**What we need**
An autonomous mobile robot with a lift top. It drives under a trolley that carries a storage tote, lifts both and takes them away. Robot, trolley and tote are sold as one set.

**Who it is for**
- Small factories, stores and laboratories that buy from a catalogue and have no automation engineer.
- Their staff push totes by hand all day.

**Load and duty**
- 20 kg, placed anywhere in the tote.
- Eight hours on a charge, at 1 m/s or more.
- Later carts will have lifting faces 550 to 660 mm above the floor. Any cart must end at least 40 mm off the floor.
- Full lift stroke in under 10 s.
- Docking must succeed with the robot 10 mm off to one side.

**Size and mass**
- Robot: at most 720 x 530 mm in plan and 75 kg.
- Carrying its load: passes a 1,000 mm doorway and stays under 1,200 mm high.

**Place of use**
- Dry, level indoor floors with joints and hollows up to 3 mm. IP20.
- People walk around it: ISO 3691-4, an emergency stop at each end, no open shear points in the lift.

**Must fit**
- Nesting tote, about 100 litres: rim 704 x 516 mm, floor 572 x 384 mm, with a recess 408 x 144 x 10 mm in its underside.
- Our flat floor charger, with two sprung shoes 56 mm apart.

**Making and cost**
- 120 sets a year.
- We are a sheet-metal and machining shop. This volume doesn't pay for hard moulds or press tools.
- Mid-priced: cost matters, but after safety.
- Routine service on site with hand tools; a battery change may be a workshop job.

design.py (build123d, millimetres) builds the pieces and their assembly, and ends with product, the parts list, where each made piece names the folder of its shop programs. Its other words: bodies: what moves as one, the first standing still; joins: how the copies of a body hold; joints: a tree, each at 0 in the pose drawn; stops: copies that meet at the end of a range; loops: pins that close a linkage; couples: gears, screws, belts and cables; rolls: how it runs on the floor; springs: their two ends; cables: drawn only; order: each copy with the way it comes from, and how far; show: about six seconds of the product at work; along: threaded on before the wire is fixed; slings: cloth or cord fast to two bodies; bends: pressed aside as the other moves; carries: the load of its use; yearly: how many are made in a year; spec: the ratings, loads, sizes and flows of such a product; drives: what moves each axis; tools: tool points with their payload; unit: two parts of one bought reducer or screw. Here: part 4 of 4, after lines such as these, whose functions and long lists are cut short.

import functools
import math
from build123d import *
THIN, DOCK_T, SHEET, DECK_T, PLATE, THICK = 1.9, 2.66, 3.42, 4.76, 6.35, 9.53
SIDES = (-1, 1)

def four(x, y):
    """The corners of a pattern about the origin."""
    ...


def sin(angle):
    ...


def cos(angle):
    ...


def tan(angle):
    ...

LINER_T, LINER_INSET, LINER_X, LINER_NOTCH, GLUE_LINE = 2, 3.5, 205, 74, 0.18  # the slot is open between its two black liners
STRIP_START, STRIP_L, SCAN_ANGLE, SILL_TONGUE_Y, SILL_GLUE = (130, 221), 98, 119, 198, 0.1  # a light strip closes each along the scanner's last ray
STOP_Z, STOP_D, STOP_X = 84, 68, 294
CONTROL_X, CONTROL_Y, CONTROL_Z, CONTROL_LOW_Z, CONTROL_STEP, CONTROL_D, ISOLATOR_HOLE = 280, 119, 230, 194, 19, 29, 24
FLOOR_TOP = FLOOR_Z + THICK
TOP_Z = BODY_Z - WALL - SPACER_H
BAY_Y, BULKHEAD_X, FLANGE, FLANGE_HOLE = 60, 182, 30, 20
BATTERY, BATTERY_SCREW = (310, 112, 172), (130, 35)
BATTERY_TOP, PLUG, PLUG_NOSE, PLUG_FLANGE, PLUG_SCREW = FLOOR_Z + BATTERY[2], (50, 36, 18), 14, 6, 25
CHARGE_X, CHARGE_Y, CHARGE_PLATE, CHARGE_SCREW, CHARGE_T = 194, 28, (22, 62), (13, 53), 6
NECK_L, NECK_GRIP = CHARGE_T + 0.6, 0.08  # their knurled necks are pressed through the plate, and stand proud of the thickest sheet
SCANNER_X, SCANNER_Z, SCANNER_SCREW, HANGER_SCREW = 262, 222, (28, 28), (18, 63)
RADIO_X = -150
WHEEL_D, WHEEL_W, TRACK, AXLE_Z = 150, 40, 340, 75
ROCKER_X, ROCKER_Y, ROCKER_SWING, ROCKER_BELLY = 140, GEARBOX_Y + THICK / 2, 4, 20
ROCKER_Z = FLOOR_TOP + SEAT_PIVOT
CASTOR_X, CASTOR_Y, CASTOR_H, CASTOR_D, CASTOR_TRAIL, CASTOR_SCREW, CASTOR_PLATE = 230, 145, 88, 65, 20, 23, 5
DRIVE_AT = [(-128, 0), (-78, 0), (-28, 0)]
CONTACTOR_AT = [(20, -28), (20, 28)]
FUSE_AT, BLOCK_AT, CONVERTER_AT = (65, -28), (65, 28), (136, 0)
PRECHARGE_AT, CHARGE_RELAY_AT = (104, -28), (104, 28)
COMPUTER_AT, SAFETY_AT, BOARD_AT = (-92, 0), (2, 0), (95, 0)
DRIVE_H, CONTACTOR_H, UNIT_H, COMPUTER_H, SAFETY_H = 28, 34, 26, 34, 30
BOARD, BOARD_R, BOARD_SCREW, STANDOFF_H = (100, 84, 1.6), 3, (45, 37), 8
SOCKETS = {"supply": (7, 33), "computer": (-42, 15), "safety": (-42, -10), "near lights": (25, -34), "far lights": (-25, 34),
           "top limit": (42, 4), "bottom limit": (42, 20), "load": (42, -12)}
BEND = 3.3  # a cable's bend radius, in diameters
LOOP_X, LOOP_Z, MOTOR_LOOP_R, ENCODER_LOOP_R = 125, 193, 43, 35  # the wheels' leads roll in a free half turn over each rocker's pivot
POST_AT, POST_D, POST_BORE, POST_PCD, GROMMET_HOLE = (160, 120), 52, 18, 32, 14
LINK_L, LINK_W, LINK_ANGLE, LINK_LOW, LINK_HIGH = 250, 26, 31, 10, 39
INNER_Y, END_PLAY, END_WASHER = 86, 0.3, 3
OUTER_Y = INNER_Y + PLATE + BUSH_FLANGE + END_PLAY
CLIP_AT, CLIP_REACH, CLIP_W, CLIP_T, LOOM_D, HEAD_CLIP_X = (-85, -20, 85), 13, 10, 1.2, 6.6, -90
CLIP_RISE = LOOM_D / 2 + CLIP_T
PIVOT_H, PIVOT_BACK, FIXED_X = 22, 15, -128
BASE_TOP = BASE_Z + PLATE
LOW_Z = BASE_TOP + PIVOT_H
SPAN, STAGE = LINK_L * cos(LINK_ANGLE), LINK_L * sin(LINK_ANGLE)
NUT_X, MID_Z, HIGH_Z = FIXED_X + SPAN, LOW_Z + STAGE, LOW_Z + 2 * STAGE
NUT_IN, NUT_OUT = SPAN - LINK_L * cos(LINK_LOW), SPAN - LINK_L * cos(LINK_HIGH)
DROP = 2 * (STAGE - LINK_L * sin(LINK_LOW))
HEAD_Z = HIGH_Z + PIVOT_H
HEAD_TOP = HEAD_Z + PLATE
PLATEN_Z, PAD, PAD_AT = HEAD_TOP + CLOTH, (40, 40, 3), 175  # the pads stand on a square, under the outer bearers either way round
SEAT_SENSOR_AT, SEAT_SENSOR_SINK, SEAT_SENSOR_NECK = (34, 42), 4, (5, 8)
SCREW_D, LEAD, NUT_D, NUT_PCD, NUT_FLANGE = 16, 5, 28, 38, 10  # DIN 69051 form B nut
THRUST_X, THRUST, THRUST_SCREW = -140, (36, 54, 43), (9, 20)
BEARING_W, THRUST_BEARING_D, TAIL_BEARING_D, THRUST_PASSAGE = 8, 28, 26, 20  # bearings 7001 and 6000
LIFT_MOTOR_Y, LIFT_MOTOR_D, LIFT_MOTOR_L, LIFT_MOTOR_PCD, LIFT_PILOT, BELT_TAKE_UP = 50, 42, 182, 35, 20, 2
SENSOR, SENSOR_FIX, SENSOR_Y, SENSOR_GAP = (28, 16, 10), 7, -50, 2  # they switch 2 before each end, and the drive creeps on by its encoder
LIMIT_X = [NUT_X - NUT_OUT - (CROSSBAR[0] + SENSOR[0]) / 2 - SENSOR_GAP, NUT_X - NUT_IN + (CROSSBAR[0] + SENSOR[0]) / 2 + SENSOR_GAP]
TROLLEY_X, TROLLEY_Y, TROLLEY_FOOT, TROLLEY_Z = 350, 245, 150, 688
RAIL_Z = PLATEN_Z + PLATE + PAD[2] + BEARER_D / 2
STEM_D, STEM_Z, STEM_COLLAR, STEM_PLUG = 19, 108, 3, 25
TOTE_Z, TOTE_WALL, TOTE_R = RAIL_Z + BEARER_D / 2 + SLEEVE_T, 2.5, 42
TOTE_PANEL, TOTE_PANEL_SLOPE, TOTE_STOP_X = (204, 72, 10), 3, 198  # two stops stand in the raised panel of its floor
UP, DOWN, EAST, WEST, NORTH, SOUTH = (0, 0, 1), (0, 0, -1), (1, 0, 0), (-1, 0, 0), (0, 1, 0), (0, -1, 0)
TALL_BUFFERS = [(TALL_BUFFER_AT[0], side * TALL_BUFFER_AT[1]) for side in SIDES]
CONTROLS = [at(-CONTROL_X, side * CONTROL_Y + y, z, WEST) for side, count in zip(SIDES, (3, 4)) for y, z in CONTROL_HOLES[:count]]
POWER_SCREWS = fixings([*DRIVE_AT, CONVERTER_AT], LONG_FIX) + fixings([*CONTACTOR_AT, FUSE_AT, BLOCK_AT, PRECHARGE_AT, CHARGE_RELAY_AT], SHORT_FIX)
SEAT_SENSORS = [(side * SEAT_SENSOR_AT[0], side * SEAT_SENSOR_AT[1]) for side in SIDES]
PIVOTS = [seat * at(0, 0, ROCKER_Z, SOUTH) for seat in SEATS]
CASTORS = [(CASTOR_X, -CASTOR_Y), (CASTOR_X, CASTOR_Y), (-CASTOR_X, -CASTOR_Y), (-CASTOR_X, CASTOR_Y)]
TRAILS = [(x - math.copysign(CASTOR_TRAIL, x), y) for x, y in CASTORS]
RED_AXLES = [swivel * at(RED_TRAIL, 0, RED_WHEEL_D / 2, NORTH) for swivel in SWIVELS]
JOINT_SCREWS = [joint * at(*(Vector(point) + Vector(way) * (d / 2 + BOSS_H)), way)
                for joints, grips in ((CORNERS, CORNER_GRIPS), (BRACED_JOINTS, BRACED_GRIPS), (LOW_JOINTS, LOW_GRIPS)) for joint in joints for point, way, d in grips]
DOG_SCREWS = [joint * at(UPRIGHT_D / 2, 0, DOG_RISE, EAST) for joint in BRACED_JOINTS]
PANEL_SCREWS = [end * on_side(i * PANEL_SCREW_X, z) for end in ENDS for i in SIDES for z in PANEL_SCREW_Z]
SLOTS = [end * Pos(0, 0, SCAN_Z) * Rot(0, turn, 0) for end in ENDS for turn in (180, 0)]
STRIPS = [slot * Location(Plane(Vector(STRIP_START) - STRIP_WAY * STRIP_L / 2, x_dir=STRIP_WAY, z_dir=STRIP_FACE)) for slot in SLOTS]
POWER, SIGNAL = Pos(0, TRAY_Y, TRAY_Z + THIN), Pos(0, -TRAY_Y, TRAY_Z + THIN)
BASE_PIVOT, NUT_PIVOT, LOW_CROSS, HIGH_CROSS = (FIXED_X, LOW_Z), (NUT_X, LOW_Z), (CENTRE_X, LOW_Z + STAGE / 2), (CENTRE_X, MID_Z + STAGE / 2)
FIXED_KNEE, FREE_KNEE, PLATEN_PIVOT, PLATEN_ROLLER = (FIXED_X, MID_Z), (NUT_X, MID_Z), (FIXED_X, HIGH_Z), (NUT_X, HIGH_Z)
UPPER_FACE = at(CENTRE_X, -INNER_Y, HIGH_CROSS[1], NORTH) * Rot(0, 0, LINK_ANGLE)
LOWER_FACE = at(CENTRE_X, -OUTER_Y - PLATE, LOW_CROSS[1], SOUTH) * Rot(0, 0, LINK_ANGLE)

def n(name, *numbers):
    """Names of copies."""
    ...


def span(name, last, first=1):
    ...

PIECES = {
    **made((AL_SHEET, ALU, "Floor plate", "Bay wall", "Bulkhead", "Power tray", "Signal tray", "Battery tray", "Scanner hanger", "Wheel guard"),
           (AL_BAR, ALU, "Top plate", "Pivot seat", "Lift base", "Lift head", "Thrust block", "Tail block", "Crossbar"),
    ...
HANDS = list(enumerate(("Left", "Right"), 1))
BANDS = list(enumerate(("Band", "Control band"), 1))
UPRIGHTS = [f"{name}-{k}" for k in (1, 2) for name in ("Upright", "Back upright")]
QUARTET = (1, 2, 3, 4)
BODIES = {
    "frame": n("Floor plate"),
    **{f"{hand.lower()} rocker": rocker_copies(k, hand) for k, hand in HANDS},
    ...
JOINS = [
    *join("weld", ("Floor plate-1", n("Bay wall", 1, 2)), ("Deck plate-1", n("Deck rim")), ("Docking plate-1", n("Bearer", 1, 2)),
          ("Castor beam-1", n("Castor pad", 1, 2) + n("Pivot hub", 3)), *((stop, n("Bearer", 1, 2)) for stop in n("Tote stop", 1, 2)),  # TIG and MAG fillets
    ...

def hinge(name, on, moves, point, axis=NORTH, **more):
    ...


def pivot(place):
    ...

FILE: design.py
SWING = {"range": [-ROCKER_SWING, ROCKER_SWING], "holds_by": "load"}  # the floor under their wheels sets rockers and beam
JOINTS = [
    *(hinge(f"{hand.lower()} rocker", "frame", f"{hand.lower()} rocker", (ROCKER_X, SIDES[k - 1] * ROCKER_Y, ROCKER_Z), **SWING) for k, hand in HANDS),
    *(hinge(f"{hand.lower()} wheel", f"{hand.lower()} rocker", f"{hand.lower()} wheel", (0, SIDES[k - 1] * TRACK / 2, AXLE_Z)) for k, hand in HANDS),
    hinge("castor beam", "frame", "castor beam", (-CASTOR_X, 0, ROCKER_Z), EAST, **SWING),
    *(hinge(f"castor swivel {k}", on, f"castor fork {k}", (x, y, CASTOR_H - 12), UP) for k, on, (x, y) in zip(QUARTET, ("left rocker", "right rocker", "castor beam", "castor beam"), CASTORS)),
    *(hinge(f"castor wheel {k}", f"castor fork {k}", f"castor wheel {k}", (x, y, CASTOR_D / 2)) for k, (x, y) in zip(QUARTET, TRAILS)),
    {"name": "lift", "type": "slide", "on": "frame", "moves": "crossbar", "at": pivot(NUT_PIVOT), "axis": list(WEST), "range": [NUT_IN, NUT_OUT], "after": {"trolley": DROP}},
    hinge("lift screw", "frame", "lift screw", (THRUST_X + BEARING_W, 0, LOW_Z), EAST),
    hinge("lift motor shaft", "frame", "lift motor shaft", (THRUST_X, LIFT_MOTOR_Y, LOW_Z), EAST),
    hinge("base pivot", "frame", "lower outer links", pivot(BASE_PIVOT)),
    hinge("crossbar pivot", "crossbar", "lower inner links", pivot(NUT_PIVOT)),
    hinge("free knee", "lower outer links", "upper inner links", pivot(FREE_KNEE)),
    hinge("fixed knee", "lower inner links", "upper outer links", pivot(FIXED_KNEE)),
    hinge("platen pivot", "upper inner links", "platen", pivot(PLATEN_PIVOT)),
    {"name": "trolley", "type": "slide", "on": "platen", "moves": "trolley", "at": [0, 0, RAIL_Z], "axis": list(UP), "range": [0, TROLLEY_Z], "lifts_off": True, "comes_out": True},
    *(hinge(f"trolley swivel {k}", "trolley", f"trolley fork {k}", (x, y, STEM_Z - 13), UP) for k, (x, y) in zip(QUARTET, four(TROLLEY_X, TROLLEY_Y))),
    *(hinge(f"trolley wheel {k}", f"trolley fork {k}", f"trolley wheel {k}", axle.position, axle.z_axis.direction) for k, axle in zip(QUARTET, RED_AXLES)),
]


def put(copies, way=UP, travel=40):
    return {"put": copies, "from": [round(v, 4) for v in way], "travel": travel}


def first(copies):
    return {"put": copies}


def group(name, way, travel, *steps):
    """A sub-assembly that is built on the bench, and then put in."""
    return [{"group": name, "steps": list(steps)}, put([f"@{name}"], way, travel)]


def both(name, left, travel=40, outside=True):
    """Two copies, from -y and +y."""
    return [put(n(name, left + k), (0, side if outside else -side, 0), travel) for k, side in enumerate(SIDES)]


def normal(place, sign=1):
    return tuple(place.z_axis.direction * sign)


def pivot_steps(k, plate, pads, castors):
    way, back = normal(PIVOTS[k - 1]), normal(PIVOTS[k - 1], -1)
    return [first(plate), put(n("Pivot hub", k), way), put(pads, DOWN), put(n("Pivot bush", 2 * k - 1), way), put(n("Pivot bush", 2 * k), back),
            *group(f"seat {k}", DOWN, 60, first(n("Pivot seat", k)), put(n("Seat dowel", 2 * k - 1, 2 * k), DOWN, 20)), put(n("Pivot pin", k), way, 90), put(n("Pivot clip", k)),
            *(step for j in castors for step in (put([f"Castor {part}-{j}" for part in ("plate", "fork", "wheel")], DOWN), put(span("Castor screw", 4 * j, 4 * j - 3)),
                                                  *({"put": n("Castor nut", 4 * j - i, 4 * j - i - 2), "path": [[0, 0, -9], [0, side * 30, 0]]} for i, side in ((1, -1), (0, 1)))))]


def drive_steps(k, hand):
    out, inward = (0, SIDES[k - 1], 0), (0, -SIDES[k - 1], 0)
    return [put(n(f"{hand} gearmotor") + n(f"{hand} gearmotor shaft"), inward, 70), put(span("Gearmotor screw", 4 * k, 4 * k - 3), out), put(n("Axle key", k), EAST, 8),
            put(n("Wheel hub", k), out), put(n("Axle washer", k), out), put(n("Axle screw", k), out), put(n("Tongue buffer", k), DOWN)]


def wheel_steps(k):
    out = (0, SIDES[k - 1], 0)
    return [put(n("Drive wheel core", k) + n("Drive tyre", k), out, 90), put(span("Wheel screw", 6 * k, 6 * k - 5), out)]


def barrel_steps(copies, nut, way):
    return [put(copies, way, 50), put(n("Barrel nut", nut), [-v for v in way], 36)]


def link_steps(k, bushes, *more):
    out = (0, SIDES[(k - 1) % 2], 0)
    return group(f"inner link {k}", out, 40, first(n("Inner link", k)), put(n("Link bush", *bushes), out), *more)


def tie_steps(k):
    return [*both("Tie pin", 4 * k - 3, 20), *both("Tie pin", 4 * k - 1, 20), *both("Tie screw", 2 * k - 1)]


def slot_steps(k, way):
    """A light strip is bonded between its sills, and these to the panel."""
    up = normal(SLOTS[k - 1])
    return group(f"side slot {k}", way, 40, first(n("Slot sill", 2 * k - 1)), put(n("Light strip", k), up), put(n("Slot sill", 2 * k), up), put(n("LED strip", k), normal(STRIPS[k - 1], -1)))


def clip_steps(first, last, way):
    return [put(span(name, last, first), way, 15) for name in ("Cable clip", "Cable clip screw")]


def long_side(k):
    return group(f"long side {k}", (0, SIDES[k - 1], 0), 40, first(n("Long rail", k)), put(n("Corner joint", k), WEST, 50), put(n("Corner joint", k + 2), EAST, 50))


ENDWAYS = [(1, EAST), (2, WEST)]
ORDER = [
    first(n("Floor plate")),
    *(step for k, way, nuts in ((1, NORTH, (3, 4, 5, 6)), (2, SOUTH, (1, 2, 7, 8))) for step in group(
        f"wall {k}", UP, 40, first(n("Bay wall", k)), put(n("Frame nut", 3 - k, 5 - k, 7 - k), DOWN, 10),
        put(n("Wall nut", *nuts[:2]), WEST, 10), put(n("Wall nut", *nuts[2:]), EAST, 10), put(n("Way grommet", 4 * k - 3, 4 * k - 1), way, 10))),
    *group("charge contacts", UP, 40, first(n("Charge plate")), put(n("Charge contact", 1, 2), DOWN), put(n("Contact washer", 1, 2)), put(n("Contact screw", 1, 2))),
    put(span("Charge plate screw", 4)), put(n("Rocker buffer", 1, 2) + n("Beam spring", 1, 2) + n("Tall buffer", 1, 2)), put(n("Traction spring", 1, 2)),
    put(n("Stop bracket", 1, 2)), put(span("Stop bracket screw", 4)),
    *group("beam", UP, 250, *pivot_steps(3, n("Castor beam"), n("Castor pad", 1, 2), [3, 4])),
    *(step for k, hand in HANDS for step in group(f"{hand} drive", UP, 75, *pivot_steps(k, n("Rocker", k), n("Rocker pad", k), [k]), *drive_steps(k, hand))),
    put(span("Seat screw", 12), DOWN),
    *both("Wheel guard", 1, 60), put(span("Guard screw", 4)),
    *(step for k, way in ENDWAYS for step in (put(n("Barrel nut", k), UP, 40), put(n("Emergency stop switch", k) + n("Emergency stop button", k), way, 50))),
    *(step for k, way, top, ledge, side in ((1, EAST, (9, 10), (3, 4, 7, 8), (3, 4, 5, 6)), (2, WEST, (7, 8), (1, 2, 5, 6), (1, 2, 7, 8))) for step in (
        *group(f"bulkhead {k}", UP, 200, first(n("Bulkhead", k)), put(n("Frame nut", *top) + n("Tray nut", *ledge), DOWN, 10),
               *(put(n("Panel nut", j), normal(PANEL_SCREWS[j - 1], -1), 10) for j in side), put(n("Way grommet", 4 * k - 2, 4 * k), way, 10)),
        put(span("Bulkhead screw", 4 * k, 4 * k - 3), way, 20), put(n("Slot back", k), way, 20))),
    *group("power tray", NORTH, 150, first(n("Power tray")), put(span("Servo drive", 3) + n("Contactor", 1, 2) + n("Main fuse") + n("Distribution block") + n("Converter")),
           put(n("Precharge relay") + n("Charge relay")), put(span("Power unit screw", len(POWER_SCREWS)), DOWN)),
    *group("signal tray", SOUTH, 150, first(n("Signal tray")), put(span("Board standoff", 4), DOWN), put(n("Computer") + n("Safety controller") + n("Interface board")),
           put(span("Signal unit screw", 4), DOWN), put(span("Board screw", 4))),
    put(span("Tray screw", 8)),
    *group("top plate", UP, 160, first(n("Top plate")), put(span("Grommet", 4), UP, 10), put(span("Post", 4)), put(span("Post screw", 8), DOWN), put(n("Radio")), put(n("Radio screw", 1, 2), DOWN),
           *(step for k in (1, 2) for step in group(f"scanner {k}", DOWN, 40, first(n("Scanner hanger", k)), put(span("Hanger nut", 4 * k, 4 * k - 3), DOWN, 10),
                                                    put(n("Laser scanner", k), DOWN), put(span("Scanner screw", 4 * k, 4 * k - 3)))),
           *group("controls 1", DOWN, 40, first(n("Control bracket")), put(n("Hanger nut", 9, 10), DOWN, 10),
                  *(step for k, name in enumerate(("Reset button", "Docking camera", "Ethernet socket"), 3) for step in barrel_steps(n(name), k, WEST))),
           *group("controls 2", DOWN, 40, first(n("Control bracket", 2)), put(n("Hanger nut", 11, 12), DOWN, 10),
                  *barrel_steps(n("Brake release switch"), 6, WEST), *barrel_steps(n("Key switch"), 7, WEST), *barrel_steps(n("Charging socket"), 9, WEST),
                  *barrel_steps(n("Battery isolator"), 8, EAST)),
           put(span("Hanger screw", 12))),
    put(span("Top plate screw", 10)), put(span("Cover spacer", 4)),
    *(step for (k, way), (_, band) in zip(ENDWAYS, BANDS) for step in (
        *group(f"skirt {k}", way, 160, first(n("Skirt", k)), put(n("Slot liner", 2 * k - 1)),
               *group(f"lug {k}", [-v for v in way], 40, first(n("Skirt lug", k)), put(n("Lug insert", 2 * k - 1, 2 * k), DOWN))),
        *group(f"band {k}", way, 160, first(n(band)), put(n("Slot liner", 2 * k), DOWN), put(n("Band lug", k), [-v for v in way])))),
    put(span("Lug screw", 4), DOWN), put(span("Band lug screw", 4)),
    put(n("Top cover"), UP, 70), put(span("Cover cup", 4)), put(span("Cup screw", 4)), put(span("Post collar", 4)),
    put(n("Deck pan")),
    *group("lift", UP, 90, first(n("Lift base")), put(span("Grommet", 8, 5), UP, 10), put(n("Thrust block")),
           *group("screw", EAST, 90, first(n("Ball screw") + n("Ball nut")), put(n("Crossbar"), WEST, 300), put(span("Ball nut screw", 4), EAST), *both("Trunnion", 1)),
           *(put(n("Thrust bearing outer ring", k) + n("Thrust bearing inner ring", k), WEST, 60) for k in (1, 2)), put(n("Bearing locknut"), WEST, 50),
           put(n("Tail bearing outer ring") + n("Tail bearing inner ring"), EAST), {"put": n("Tail circlip"), "in_place": "opened"},
           put(n("Tail block"), EAST), put(span("Block screw", 6), DOWN),
           *group("lift motor", WEST, 200, first(n("Motor plate")), put(n("Lift gearmotor") + n("Lift gearmotor shaft"), EAST, 50), put(span("Lift motor screw", 4), WEST)),
           put(span("Motor plate screw", 4), WEST), put(n("Pulley key", 1, 2), UP, 6), put(n("Flanged pulley") + n("Plain pulley"), WEST), put(n("Pulley set screw", 1, 2)),
           {"put": n("Toothed belt"), "in_place": "wound"},  # it slides on with the flanged pulley, before the motor plate is drawn out and tightened
           put(n("Limit sensor", 1, 2), SOUTH), put(span("Limit sensor screw", 4)),
           *link_steps(1, (1, 3, 5)), *link_steps(2, (2, 4, 6)), put(n("Tie bar"), (sin(LINK_ANGLE), 0, cos(LINK_ANGLE))), *tie_steps(1), *both("Centre pin", 1, 25, False),
           *both("Lower roller", 1), *both("Track", 1),
           *(step for k, side in enumerate(SIDES, 1) for step in group(f"base pivot {k}", UP, 30, first(n("Base lug", k)), put(n("Link bush", 12 + k), (0, side, 0)), put(n("Base pin", k), (0, -side, 0)))),
           put(span("Foot screw", 8), DOWN), put(n("Outer link"), SOUTH), put(n("Cross shaft"), NORTH, 40),
           *group("upper inner links", NORTH, 220, first(n("Tie bar", 2)), *link_steps(3, (7, 9, 11), *clip_steps(2, 4, NORTH)), *link_steps(4, (8, 10, 12)), *tie_steps(2)),
           put(n("Outer link", 2), NORTH), put(n("Cross shaft", 2, 3, 5), NORTH, 220), put(n("Outer link", 3), SOUTH), put(n("Cross shaft", 4), NORTH, 40),
           put(n("Upper roller"), NORTH, 220), put(n("Track", 3), NORTH, 220), put(n("Track", 4), NORTH), put(n("Upper roller", 2), NORTH), put(n("Outer link", 4), NORTH), *both("Platen lug", 1),
           *(put(n(name, *range(k, 15, 2)), (0, side, 0)) for name in ("Shaft washer", "Shaft screw") for k, side in enumerate(SIDES, 1)),
           *group("head", UP, 40, first(n("Lift head")), put(n("Load sensor"), DOWN), put(n("Load sensor screw", 1, 2), DOWN), put(n("Seat sensor", 1, 2)), put(span("Seat sensor screw", 4)),
                  *clip_steps(1, 1, DOWN)),
           put(span("Head screw", 8)), *clip_steps(5, 7, SOUTH)),
    put(span("Lift base screw", 8)),
    *group("deck", UP, 300, first(n("Deck plate")), put(n("Deck rim"), DOWN), put(span("Deck nut", 4), DOWN, 10), put(n("Bellows")),
           *(put(n("Bellows clamp", k), way, 200) for k, way in ENDWAYS), put(span("Clamp screw", 4), DOWN), put(span("Clamp corner screw", 4), UP, 17)),
    put(n("Hoist bar", 1, 2), DOWN), put(span("Deck screw", 4)),
    *group("platen", UP, 40, first(n("Platen")), put(n("Docking pin", 1, 2)), put(n("Docking pin screw", 1, 2), DOWN), put(span("Grip pad", 4))),
    put(span("Platen screw", 8)),
    *wheel_steps(1), *wheel_steps(2),
    # The plug hangs out through the hatch on its leads, and is put on before the battery is raised
    *group("battery", DOWN, 210, first(n("Battery tray")), put(n("Battery")), put(span("Battery screw", 4), DOWN), put(n("Battery plug"), UP, 20), put(n("Plug screw", 1, 2))),
    put(span("Battery tray screw", 4), DOWN),
    *(step for k, out, inward in ((1, NORTH, SOUTH), (2, SOUTH, NORTH)) for step in group(
        f"panel {k}", out, 110, first(n("Side panel", k)), *slot_steps(2 * k - 1, inward), *slot_steps(2 * k, inward))),
    *(put(n("Panel screw", k, k + 1), normal(PANEL_SCREWS[k - 1])) for k in (1, 3, 5, 7)), put(span("Panel washer", 4), UP, 5), put(span("Panel top screw", 4), UP, 18),
    *group("trolley", UP, 700, first(n("Docking plate")), put(n("Bearer", 1, 2)), put(n("Tote stop", 1, 2)), put(n("End rail"), WEST), put(n("Bearer", 3, 4), EAST), put(n("End rail", 2), EAST),
           {"put": span("Grip sleeve", 8), "in_place": "opened"}, *long_side(1), *long_side(2),
           put(UPRIGHTS, DOWN, 60), put(n("Corner screw", 1, 2), WEST), put(n("Corner screw", 3, 4), EAST), put(span("Tube cap", 4)),
           *group("back rail", DOWN, 300, first(n("Long rail", 3)), put(n("Braced joint"), WEST, 80), put(n("Braced joint", 2), EAST, 80)),
           *(step for k in (1, 2) for step in group(f"low rail {k}", DOWN, 60, first(n("Low rail", k)), *both("Low joint", 2 * k - 1))),
           *(put(n(name, k), normal(place), 12) for name, places in (("Rail stop screw", DOG_SCREWS), ("Joint screw", JOINT_SCREWS)) for k, place in enumerate(places, 1)),
           put(span("Castor stem", 4), DOWN), *(put([f"Trolley castor {part}-{k}" for part in ("head", "fork", "core", "tyre")], DOWN) for k in QUARTET)),
    put(n("Tote"), UP, 60),
]


def platen_drop(travel):
    return 2 * (STAGE - math.sqrt(LINK_L ** 2 - (SPAN - travel) ** 2))


LOWERING = [NUT_IN * share for share in (0.35, 0.65, 0.85, 1)]
SHOW = [
    {"move": {"lift": NUT_OUT}, "seconds": 1},
    {"move": {"roll": -450}, "seconds": 1.6},
    {"move": {"lift": 0}, "seconds": 0.8},
    *({"move": {"lift": travel, "trolley": platen_drop(travel)}, "seconds": 0.35, "steady": True} for travel in LOWERING),
    *({"move": {"lift": travel, "trolley": platen_drop(travel)}, "seconds": 0.35, "steady": True} for travel in [*LOWERING[-2::-1], 0]),
]


def run(d, *corners, on="frame"):
    """The way of a cable that is tied down along straight legs, with round bends between them."""
    points = [Vector(corner) for corner in corners]
    ways = [(b - a).normalized() for a, b in zip(points, points[1:])]
    marks = [(points[0], ways[0])]
    for point, a, b in zip(points[1:], ways, ways[1:]):
        reach = BEND * d * tan(a.get_angle(b) / 2)
        marks += [(point - a * reach, a), (point + b * reach, b)]
    return [mark(on, point, way) for point, way in [*marks, (points[-1], ways[-1])]]


def mark(on, point, way):
    return [on, [round(v, 1) for v in point], [round(v, 3) for v in way]]


def cable(d, colour, *parts):
    return {"d": d, "finish": f"{colour} rubber", "through": [point for part in parts for point in part]}


def wire(d, colour, *corners):
    return cable(d, colour, run(d, *corners))


def hop(start, level, *rest):
    """Corners from one terminal up to a level, by way of places there, and down on another."""
    *places, end = rest
    return [start, *((*place[:2], level) for place in (start, *places, end)), end]


def top(tray, place, height, x, y):
    """A terminal on the top of a unit."""
    return tuple((tray * Pos(place[0] + x, place[1] + y, height)).position)


def on_drive(k, x, y):
    return top(POWER, DRIVE_AT[k], DRIVE_H, x, y)


def on_contactor(k, x, y):
    return top(POWER, CONTACTOR_AT[k], CONTACTOR_H, x, y)


def on_fuse(x, y):
    return top(POWER, FUSE_AT, UNIT_H, x, y)


def on_block(x, y):
    return top(POWER, BLOCK_AT, UNIT_H, x, y)


def on_converter(x, y):
    return top(POWER, CONVERTER_AT, UNIT_H, x, y)


def on_computer(x):
    return top(SIGNAL, COMPUTER_AT, COMPUTER_H, x, 42)


def on_safety(x, y):
    return top(SIGNAL, SAFETY_AT, SAFETY_H, x, y)


def on_board(name):
    return top(SIGNAL, BOARD_AT, STANDOFF_H - THIN + BOARD[2], *SOCKETS[name])


def down_on(terminal, level):
    return [(*terminal[:2], level), terminal]


def on_led(k, back):
    """A pad of an LED strip, so far back from its outer end."""
    return tuple((STRIPS[k] * Pos(STRIP_L / 2 - 6 - back, 0, -2)).position)


def on_relay(place, x, y):
    return top(POWER, place, UNIT_H, x, y)


def behind(k, y=0):
    """A terminal on the back of one of the controls."""
    return tuple(CONTROLS[k].position + Vector(THIN + 36 if k == 5 else 30, y, 0))


def from_plug(y, *corners):
    """A lead that leaves the battery's plug in a loop, long enough for the battery to be lowered clear of the frame."""
    return [(-PLUG[0] / 2, y, PLUG_Z), (-BATTERY[0] / 2 + 10, y, PLUG_Z), *corners]


def wheel_lead(d, colour, side, r, start, corners):
    """From a gearmotor's plug to a tie on its gearbox; from there it is free, through a half turn in the gap beside the tray, as far as its tie on the bay wall."""
    body, y = "left rocker" if side < 0 else "right rocker", side * CHANNEL_Y
    bow = mark("frame", (LOOP_X + r * cos(20), y, LOOP_Z + r * sin(20)), (-sin(20), 0, cos(20)))
    return cable(d, colour, run(d, *start, (LOOP_X, y, LOOP_Z - r), on=body), [bow], run(d, (LOOP_X, y, LOOP_Z + r), *corners))


def motor_lead(side, *corners):
    start = [(-104, side * 115, 146), (-85, side * 115, 146), (-35, side * CHANNEL_Y, LOOP_Z - MOTOR_LOOP_R)]
    return wheel_lead(9, "orange", side, MOTOR_LOOP_R, start, [(34, side * CHANNEL_Y, MOTOR_Z), *corners])


def encoder_lead(side, *corners):
    start = [(-104, side * 124, 146), (-40, side * 124, 147), (20, side * CHANNEL_Y, LOOP_Z - ENCODER_LOOP_R)]
    return wheel_lead(6, "blue", side, ENCODER_LOOP_R, start, [(86, side * CHANNEL_Y, ENCODER_Z), *corners])


def on_link(body, face, x, sense):
    """The loom's place and way in line with the clips of a link's face."""
    return body, (face * Pos(x, CLIP_REACH, CLIP_RISE)).position, face.x_axis.direction * sense


def loom():
    """From the head's clip in a loop round the platen's pivot, along a link, in a loop round the free knee, along the next, and in a bow into a post."""
    y, z, end = CLIP_RISE - INNER_Y, HEAD_Z - CLIP_RISE, LINK_L / 2 + 5
    upper, lower, last_clip = "upper inner links", "lower outer links", -max(CLIP_AT) - CLIP_W / 2
    return [("platen", (HEAD_CLIP_X + CLIP_W, y, z), WEST), ("platen", (HEAD_CLIP_X - CLIP_W, y, z), WEST), (upper, (FIXED_X - PIVOT_LOOP, y, HIGH_Z - 2), DOWN),
            on_link(upper, UPPER_FACE, last_clip, 1), on_link(upper, UPPER_FACE, end, 1),
            (upper, (NUT_X + KNEE_LOOP, -OUTER_Y, MID_Z), (0, -sin(35), cos(35))),
            on_link(lower, LOWER_FACE, end, -1), on_link(lower, LOWER_FACE, last_clip, -1),
            (lower, (FIXED_X - 2, -OUTER_Y - PLATE - 2 * CLIP_RISE, LOW_Z + KNEE_LOOP + 2), (-cos(25) * cos(15), -cos(25) * sin(15), sin(25))),
            ("frame", (-POST_X, -POST_Y, BASE_TOP + 10), DOWN), ("frame", (-POST_X, -POST_Y, TOP_Z), DOWN)]


def lift_lead(k, start, level, *corners):
    """From a sensor on the lift head, as one of the loom's three strands."""
    marks, before, aside = [], Vector(WEST), Vector(0, cos(120 * k), sin(120 * k)) * (LOOM_D - 3) / 2
    for body, point, way in loom():
        way = Vector(way)
        aside, before = aside - (before + way) * (aside.dot(way) / (1 + before.dot(way))), way
        marks.append(mark(body, Vector(point) + aside, way))
    (_, y, _), (px, py, _), (x, _, z) = marks[0][1], marks[-1][1], start[-1]
    return cable(3, "grey", run(3, *start, (x, y, z), (-50, y, z), on="platen"), marks[:-1], run(3, marks[-1][1], (px, py, level), (-110, py, level), *corners))


def socket_lead(d, colour, y, way, lane, end):
    """From the charging socket through the bulkhead, and along the power tray's edge."""
    return wire(d, colour, behind(6, y), (-240, behind(6, y)[1], CONTROL_LOW_Z), (-222, way, CONTROL_LOW_Z), (-200, way, 223), (-158, way, 223), (-140, lane, 223),
                (end[0] - 20, lane, 223), *down_on(end, 223))


CHANNEL_Y, SCANNER_BACK, GAP_X = 73, SCANNER_X - 40, (BULKHEAD_X + SHEET + LINER_T + LINER_X) / 2
PLUG_Z, SENSOR_Z, CONTACT_TOP = BATTERY_TOP + PLUG[2] / 2, BASE_TOP + SENSOR[2] / 2, FLOOR_TOP + NECK_L + 4.9
MOTOR_Z, ENCODER_Z, PIVOT_LOOP, KNEE_LOOP = LOOP_Z + MOTOR_LOOP_R, LOOP_Z + ENCODER_LOOP_R, 22, 26
POST_X, POST_Y = POST_AT

# Rails
#   traction  25.6 V, 22 A rated and 65 A peak, on 6 mm2: battery (60 A fuse inside), plug, isolator, 50 A fuse, two contactors in series, distribution block;
#             from its fuses 2 x 2.5 mm2 (20 A) to each wheel's drive and 2 x 1 mm2 (7.5 A) to the lift's; the precharge relay fills the drives before the contactors close
#   logic     24 V, 3.5 A: 10 A branch of the fuse, key switch, converter; from there the drives' logic and brakes, so that they keep their counts through any stop,
#             and the interface board (3.15 A fuse), which feeds computer, safety controller and lights
#   5 V       0.1 A on the interface board for its controller and CAN; 0.8 A from the computer's USB for radio and camera
#   charge    29.2 V, 15 A, on 2.5 mm2: contacts, charge relay, 20 A branch of the fuse; the contacts are dead until the robot stands and the relay senses a charger
#             the socket for a hand charger joins on the battery's side of the relay, so it wakes and fills a flat battery with no logic running; its pilot tells the relay, which bars driving
# Motors: an orange cable brings phases and brake from each drive (wheels 4 x 1.5 mm2 and a pair; the lift's 4 x 0.5 mm2 with its encoder)
#   lift gearmotor to servo drive 1, left gearmotor to servo drive 2, right gearmotor to servo drive 3; drives, battery and safety controller hang on the computer's CAN bus (violet)
#   the wheels' encoders (blue) go to the safety controller, which passes them on to the drives in the cables that carry STO
# Stop circuit (yellow): both stop buttons, both scanners and the reset button go to the safety controller. At a stop it has the drives brake at 1.2 m/s2, watches the ramp,
#   and then takes away STO, which also closes the spring brakes; after a stop button or a missed ramp it drops the contactors too
#   the wheels' brakes are sized for the same 1.2 m/s2 when laden, so that a loss of power neither locks the tyres nor pitches the frame
#   it sets the scanners' fields by speed, direction and the two seat sensors; at full speed they reach 0.9 m ahead, for response time, the scanners' tolerance and sliding tyres;
#   the two fans of 237 degrees meet 480 from the middle, and watch the ring that the trolley's legs sweep; turns on the spot are held to 0.3 m/s there
#   it holds the lift while the scanners see anyone within reach of the docking cones or the trolley's back rail; the side sensors for their blind wedges are still to come
# Brake release (brown): from the 10 A branch ahead of the key switch, through diodes in the motor plugs, to the wheels' brakes or the lift's, for as long as it is held;
#   with no supply at all, a lever on each wheel's brake frees it
# Sensors (grey): two limit sensors and the load sensor, which sees the tote, go to the interface board; the seat sensors see the docking plate only when it lies on the pads
#   scanners, radio, camera and service socket go to the computer (green)
# Ring lugs, small plugs and cable ties are not drawn
CABLES = [
    wire(5, "red", *from_plug(10, (-145, 46, PLUG_Z), (-90, 46, PLUG_Z), (-27, 46, 234), (-27, 90, 234), (-205, 92, 223), (-224, 91, CONTROL_LOW_Z), behind(5, -9))),
    wire(5, "red", behind(5, 9), (-218, 109, CONTROL_LOW_Z), (-200, 146, 229), (-20, 146, 229), *down_on(on_fuse(-4, 4), 229)),
    wire(5, "red", *hop(on_fuse(-4, -18), 229, on_contactor(0, -6, -14))),
    wire(5, "red", *hop(on_contactor(0, 12, 14), 240, on_contactor(1, -12, -14))),
    wire(5, "red", *hop(on_contactor(1, 12, -14), 229, on_block(4, -12))),
    wire(5, "black", *from_plug(0, (-145, -40, PLUG_Z), (-60, -40, PLUG_Z), (60, -40, 222), (78, 10, 223), (78, 80, 223), *down_on(on_block(16, -12), 223))),
    wire(3, "violet", *from_plug(-10, (-145, -50, PLUG_Z + 8), (-24, -50, 234), (-24, -76, 234), *down_on(on_computer(-20), 234))),
    *(wire(d, "black", *hop(on_block(10 - 12 * k, 13), 250 - 8.5 * k, on_drive(k, 14, 40))) for k, d in enumerate((6, 8, 8))),
    wire(2.5, "red", *hop(on_fuse(5, -8), 214, on_relay(PRECHARGE_AT, -6, -12))),
    wire(2.5, "red", *hop(on_relay(PRECHARGE_AT, -6, 12), 214, on_block(10, -18))),
    *(wire(4, colour, (CHARGE_X, side * CHARGE_Y, CONTACT_TOP), (CHARGE_X, side * CHARGE_Y, z), (GAP_X, way, z), (GAP_X + 4, way, 230), (140, way, 230), *down_on(end, 230))
      for side, colour, z, way, end in ((1, "red", 180, 159, on_relay(CHARGE_RELAY_AT, 6, 10)), (-1, "black", 186, 152, on_block(18, 8)))),
    socket_lead(4, "black", -5, 152, 192, on_block(14, 18)),
    socket_lead(4, "red", 0, 156.5, 196.5, on_relay(CHARGE_RELAY_AT, -6, 16)),
    socket_lead(2, "yellow", 5, 160, 200, on_relay(CHARGE_RELAY_AT, 6, 18)),
    wire(4, "red", *hop(on_relay(CHARGE_RELAY_AT, -6, -12), 234, on_fuse(5, 18))),
    wire(3, "red", *down_on(on_fuse(-4, 18), 248)[::-1], (-110, 134, 248), (-145, 134, 236), (-200, 134, 236), behind(4, -4)),
    wire(3, "red", behind(4, 4), (-200, 142, 236), (-145, 142, 236), (-110, 142, 248), (110, 142, 248), *down_on(on_converter(6, 35), 248)),
    wire(3, "brown", behind(4, -8), (-232, 130, CONTROL_Z), (-232, 106, CONTROL_Z), behind(3, 6)),
    wire(4, "brown", behind(3, -2), (-170, 98, CONTROL_Z), *down_on(on_drive(0, 4, -41), CONTROL_Z)),
    *(wire(3, "brown", *hop(on_drive(k, 8, -41), 217, on_drive(k + 1, 2, -41))) for k in (0, 1)),
    wire(3, "black", *hop(on_block(18, 18), 216, on_converter(-2, 39))),
    wire(4, "black", *hop(on_converter(-4, -37), 222, (101, 80), (101, -70), on_board("supply"))),
    wire(3.5, "red", *hop(on_converter(-8, 33), 243, (110, 168), (10, 168), on_drive(2, 4, 33))),
    *(wire(3.5, "red", *hop(on_drive(k + 1, 0, 33), 223, on_drive(k, 4, 33))) for k in (0, 1)),
    wire(4, "black", *hop(on_board("safety"), 224, on_safety(16, 0))),
    wire(4, "black", *hop(on_board("computer"), 226, (-25, -124), on_computer(46))),
    wire(3, "violet", *hop(on_computer(39), 223, (-48, -70), (-48, 140), on_drive(2, -8, 33))),
    wire(3, "violet", *hop(on_safety(-20, -38), 238, (-60, -160), on_computer(17))),
    *(wire(3, "violet", *hop(on_drive(k + 1, -17, 33), 217, on_drive(k, -8, 33))) for k in (0, 1)),

    motor_lead(-1, (34, -20, MOTOR_Z), (-80, 28, MOTOR_Z), *down_on(on_drive(1, -10, -37), MOTOR_Z)),
    motor_lead(1, *down_on(on_drive(2, -10, -37), MOTOR_Z)),
    encoder_lead(-1, *down_on(on_safety(22, -38), ENCODER_Z)),
    encoder_lead(1, (86, 20, ENCODER_Z), (72, -70, ENCODER_Z), *down_on(on_safety(23, 4), ENCODER_Z)),
    wire(7, "orange", on_drive(0, -14, -35), (-142, 108, 222), (-POST_X, POST_Y, 244), (-POST_X, POST_Y, 365), (20, POST_Y, 347), (20, LIFT_MOTOR_Y + LIFT_MOTOR_D / 2 + 7, 347)),
    *(wire(5, "yellow", *hop(on_safety(x, 32), 228, (way, -84), (way, 70), on_drive(k, 16, -34))) for k, x, way in ((1, -24, -62), (2, -17, -40))),
    wire(4, "yellow", *hop(on_drive(1, 6, -34), 224, on_drive(0, 16, -34))),
    wire(3, "yellow", *hop(on_safety(-22, 44), 222, (-33, -78), (-33, 76), (-6, 130), on_contactor(1, -14, 8))),
    wire(3, "yellow", *hop(on_safety(-16, 44), 222, (-28, -78), (-28, 76), on_contactor(0, -12, 14))),
    wire(4, "yellow", *hop(on_safety(10, 44), 222, (50, -80), (50, -30), (94, 40), (94, 76), on_relay(PRECHARGE_AT, 6, -12))),
    wire(3, "yellow", *hop(on_relay(PRECHARGE_AT, 6, 12), 215, on_relay(CHARGE_RELAY_AT, 6, -12))),
    *(wire(4, "yellow", (i * (STOP_X - 18), 0, STOP_Z + 10), (i * (STOP_X - 18), 0, 112), (i * GAP_X, -50, 124), (i * GAP_X, -84, 180), (i * GAP_X, -84, 237), (i * 60, -84, 237),
           *down_on(on_safety(x, 36), 237)) for i, x in ((1, 2), (-1, -8))),
    *(wire(4, "yellow", (i * SCANNER_BACK, -10, 195), (i * 206, -10, 195), (i * 206, y, 195), (i * 206, y, 232), (i * 120, y, 232), *down_on(on_safety(x, row), 232))
      for i, y, x, row in ((1, -103, 22, 36), (-1, -110, -10, 6))),
    wire(4, "green", (SCANNER_BACK, 10, 212), (207, 10, 212), (207, -95, 238), (150, -93, 238), (110, -93, 245), *down_on(on_computer(28), 245)),
    wire(4, "green", (-SCANNER_BACK, 10, 212), (-207, 10, 212), (-207, -92, 226), *down_on(on_computer(-32), 226)),
    wire(3, "yellow", behind(0), (-170, -138, CONTROL_Z), (-60, -138, 222), *down_on(on_safety(-20, 4), 222)),
    wire(4, "green", behind(1), *down_on(on_computer(-46), CONTROL_Z)),
    wire(4, "green", behind(2), (-228, -CONTROL_Y, CONTROL_LOW_Z), (-205, -128, 226), (-150, -128, 226), *down_on(on_computer(-8), 226)),
    wire(4, "green", (RADIO_X + 18, 0, TOP_Z + 7), (-86, 0, TOP_Z + 7), (-86, 0, 227), *down_on(on_computer(6), 227)),
    wire(3, "grey", (LIMIT_X[0] - SENSOR[0] / 2, SENSOR_Y, SENSOR_Z), (8, SENSOR_Y, SENSOR_Z), (8, -POST_Y - 2, SENSOR_Z), (POST_X, -POST_Y - 2, 354), (POST_X, -POST_Y - 2, 240),
         *down_on(on_board("top limit"), 210)),
    wire(3, "grey", (LIMIT_X[1], SENSOR_Y - SENSOR[1] / 2, SENSOR_Z), (LIMIT_X[1], -70, SENSOR_Z), (POST_X, 2 - POST_Y, 354), (POST_X, 2 - POST_Y, 240), *down_on(on_board("bottom limit"), 210)),
    lift_lead(0, [(0, -SENSOR[1] / 2, HEAD_Z - 5)], 242, *down_on(on_board("load"), 242)),
    *(lift_lead(k, [(x, y, HEAD_TOP - SEAT_SENSOR_NECK[1]), (x, y, HEAD_Z - 9 - 3 * k)], 243 + 3.5 * k, *down_on(on_safety(6 * k - 10, -38), 243 + 3.5 * k)) for k, (x, y) in enumerate(SEAT_SENSORS, 1)),
    wire(3.5, "white", *hop(on_board("near lights"), 204, on_led(2, 5))),
    wire(3.5, "white", *hop(on_board("far lights"), 233, (62, 70), (44, 100), (44, 208), on_led(1, 5))),
    *(wire(3.5, "white", on_led(k, 0), on_led(k + 1, 0)) for k in (0, 2)),
]

product = {
    "name": "Autonomous mobile robot with scissor lift top, trolley and tote",
    "yearly": 120,
    "pieces": PIECES,
    "bodies": BODIES,
    "joins": JOINS,
    "joints": JOINTS,
    "stops": [*({"joint": f"{hand.lower()} rocker", "at": -ROCKER_SWING, "between": n("Rocker", k) + n("Rocker buffer", k)} for k, hand in HANDS),
              *({"joint": f"{hand.lower()} rocker", "at": ROCKER_SWING, "between": n("Tongue buffer", k) + n("Tall buffer", k)} for k, hand in HANDS),
              *({"joint": "castor beam", "at": side * ROCKER_SWING, "between": n("Castor beam") + n("Beam spring", k)} for side, k in zip(SIDES, (2, 1))),
              *({"joint": "lift", "at": end, "between": ["Lower roller-1", "Track-1"]} for end in (NUT_IN, NUT_OUT))],
    "loops": [{"between": ["lower outer links", "lower inner links"], "at": pivot(LOW_CROSS), "axis": list(NORTH)},
              {"between": ["upper inner links", "upper outer links"], "at": pivot(HIGH_CROSS), "axis": list(NORTH)},
              {"between": ["platen", "upper outer links"], "type": "slot", "at": pivot(PLATEN_ROLLER), "axis": list(NORTH), "along": list(EAST)}],
    "couples": [{"follows": "lift screw", "drive": "lift", "ratio": 360 / LEAD, "between": ["Ball screw-1", "Ball nut-1"], "unit": True},
                {"follows": "lift motor shaft", "drive": "lift screw", "between": ["Plain pulley-1", "Flanged pulley-1"], "belt": "Toothed belt-1"}],
    "springs": [{"copy": f"Traction spring-{k}", "from": ["frame", [*seat, FLOOR_TOP]], "to": [f"{hand.lower()} rocker", [*seat, CASTOR_H]]} for (k, hand), seat in zip(HANDS, TALL_BUFFERS)],
    "bends": [[copy, "Castor beam-1"] for copy in n("Beam spring", 1, 2)],
    "slings": [["Bellows-1", "frame", "platen"]],
    "rolls": {"along": [1, 0, 0], "wheels": [*([f"{hand.lower()} wheel", f"Drive tyre-{k}"] for k, hand in HANDS), *([f"castor wheel {k}", f"Castor wheel-{k}"] for k in QUARTET)]},
    # Motors of 3000 rpm: 0.64 N m x 20 x 0.88 at each wheel; 0.16 N m x 32 x 0.8 on a lead of 5, at 0.9, at the nut, where the drive's current limit sets the peak
    "drives": [*({"joint": f"{hand.lower()} wheel", "by": n(f"{hand} gearmotor") + n(f"{hand} gearmotor shaft"), "rated": 11, "peak": 30, "speed": 900, "brake": True} for _, hand in HANDS),
               {"joint": "lift", "by": ["Lift gearmotor-1", "Lift gearmotor shaft-1"], "rated": 4600, "peak": 7000, "speed": 7.8, "brake": True}],
    "tools": [{"on": "Platen-1", "at": [0, 0, PLATEN_Z + PLATE], "payload_kg": 20}],
    "carries": [{"on": span("Bearer", 4), "newtons": 200}],
    "cables": CABLES,
    "order": ORDER,
    "show": SHOW,
    # The mass is an estimate: robot 67 kg with its wiring, trolley 8 kg, tote 2.5 kg
    "spec": {"grams": 77500, "volts": 25.6, "watts": 110, "run_hours": 8, "ip": 20,
             "loads": [{"on": "Tote-1", "newtons": 200, "way": list(DOWN), "at": spot} for spot in ([0, 0, TOTE_Z + TOTE_PANEL[2] + TOTE_WALL], [220, 150, TOTE_Z + TOTE_WALL])]},
}
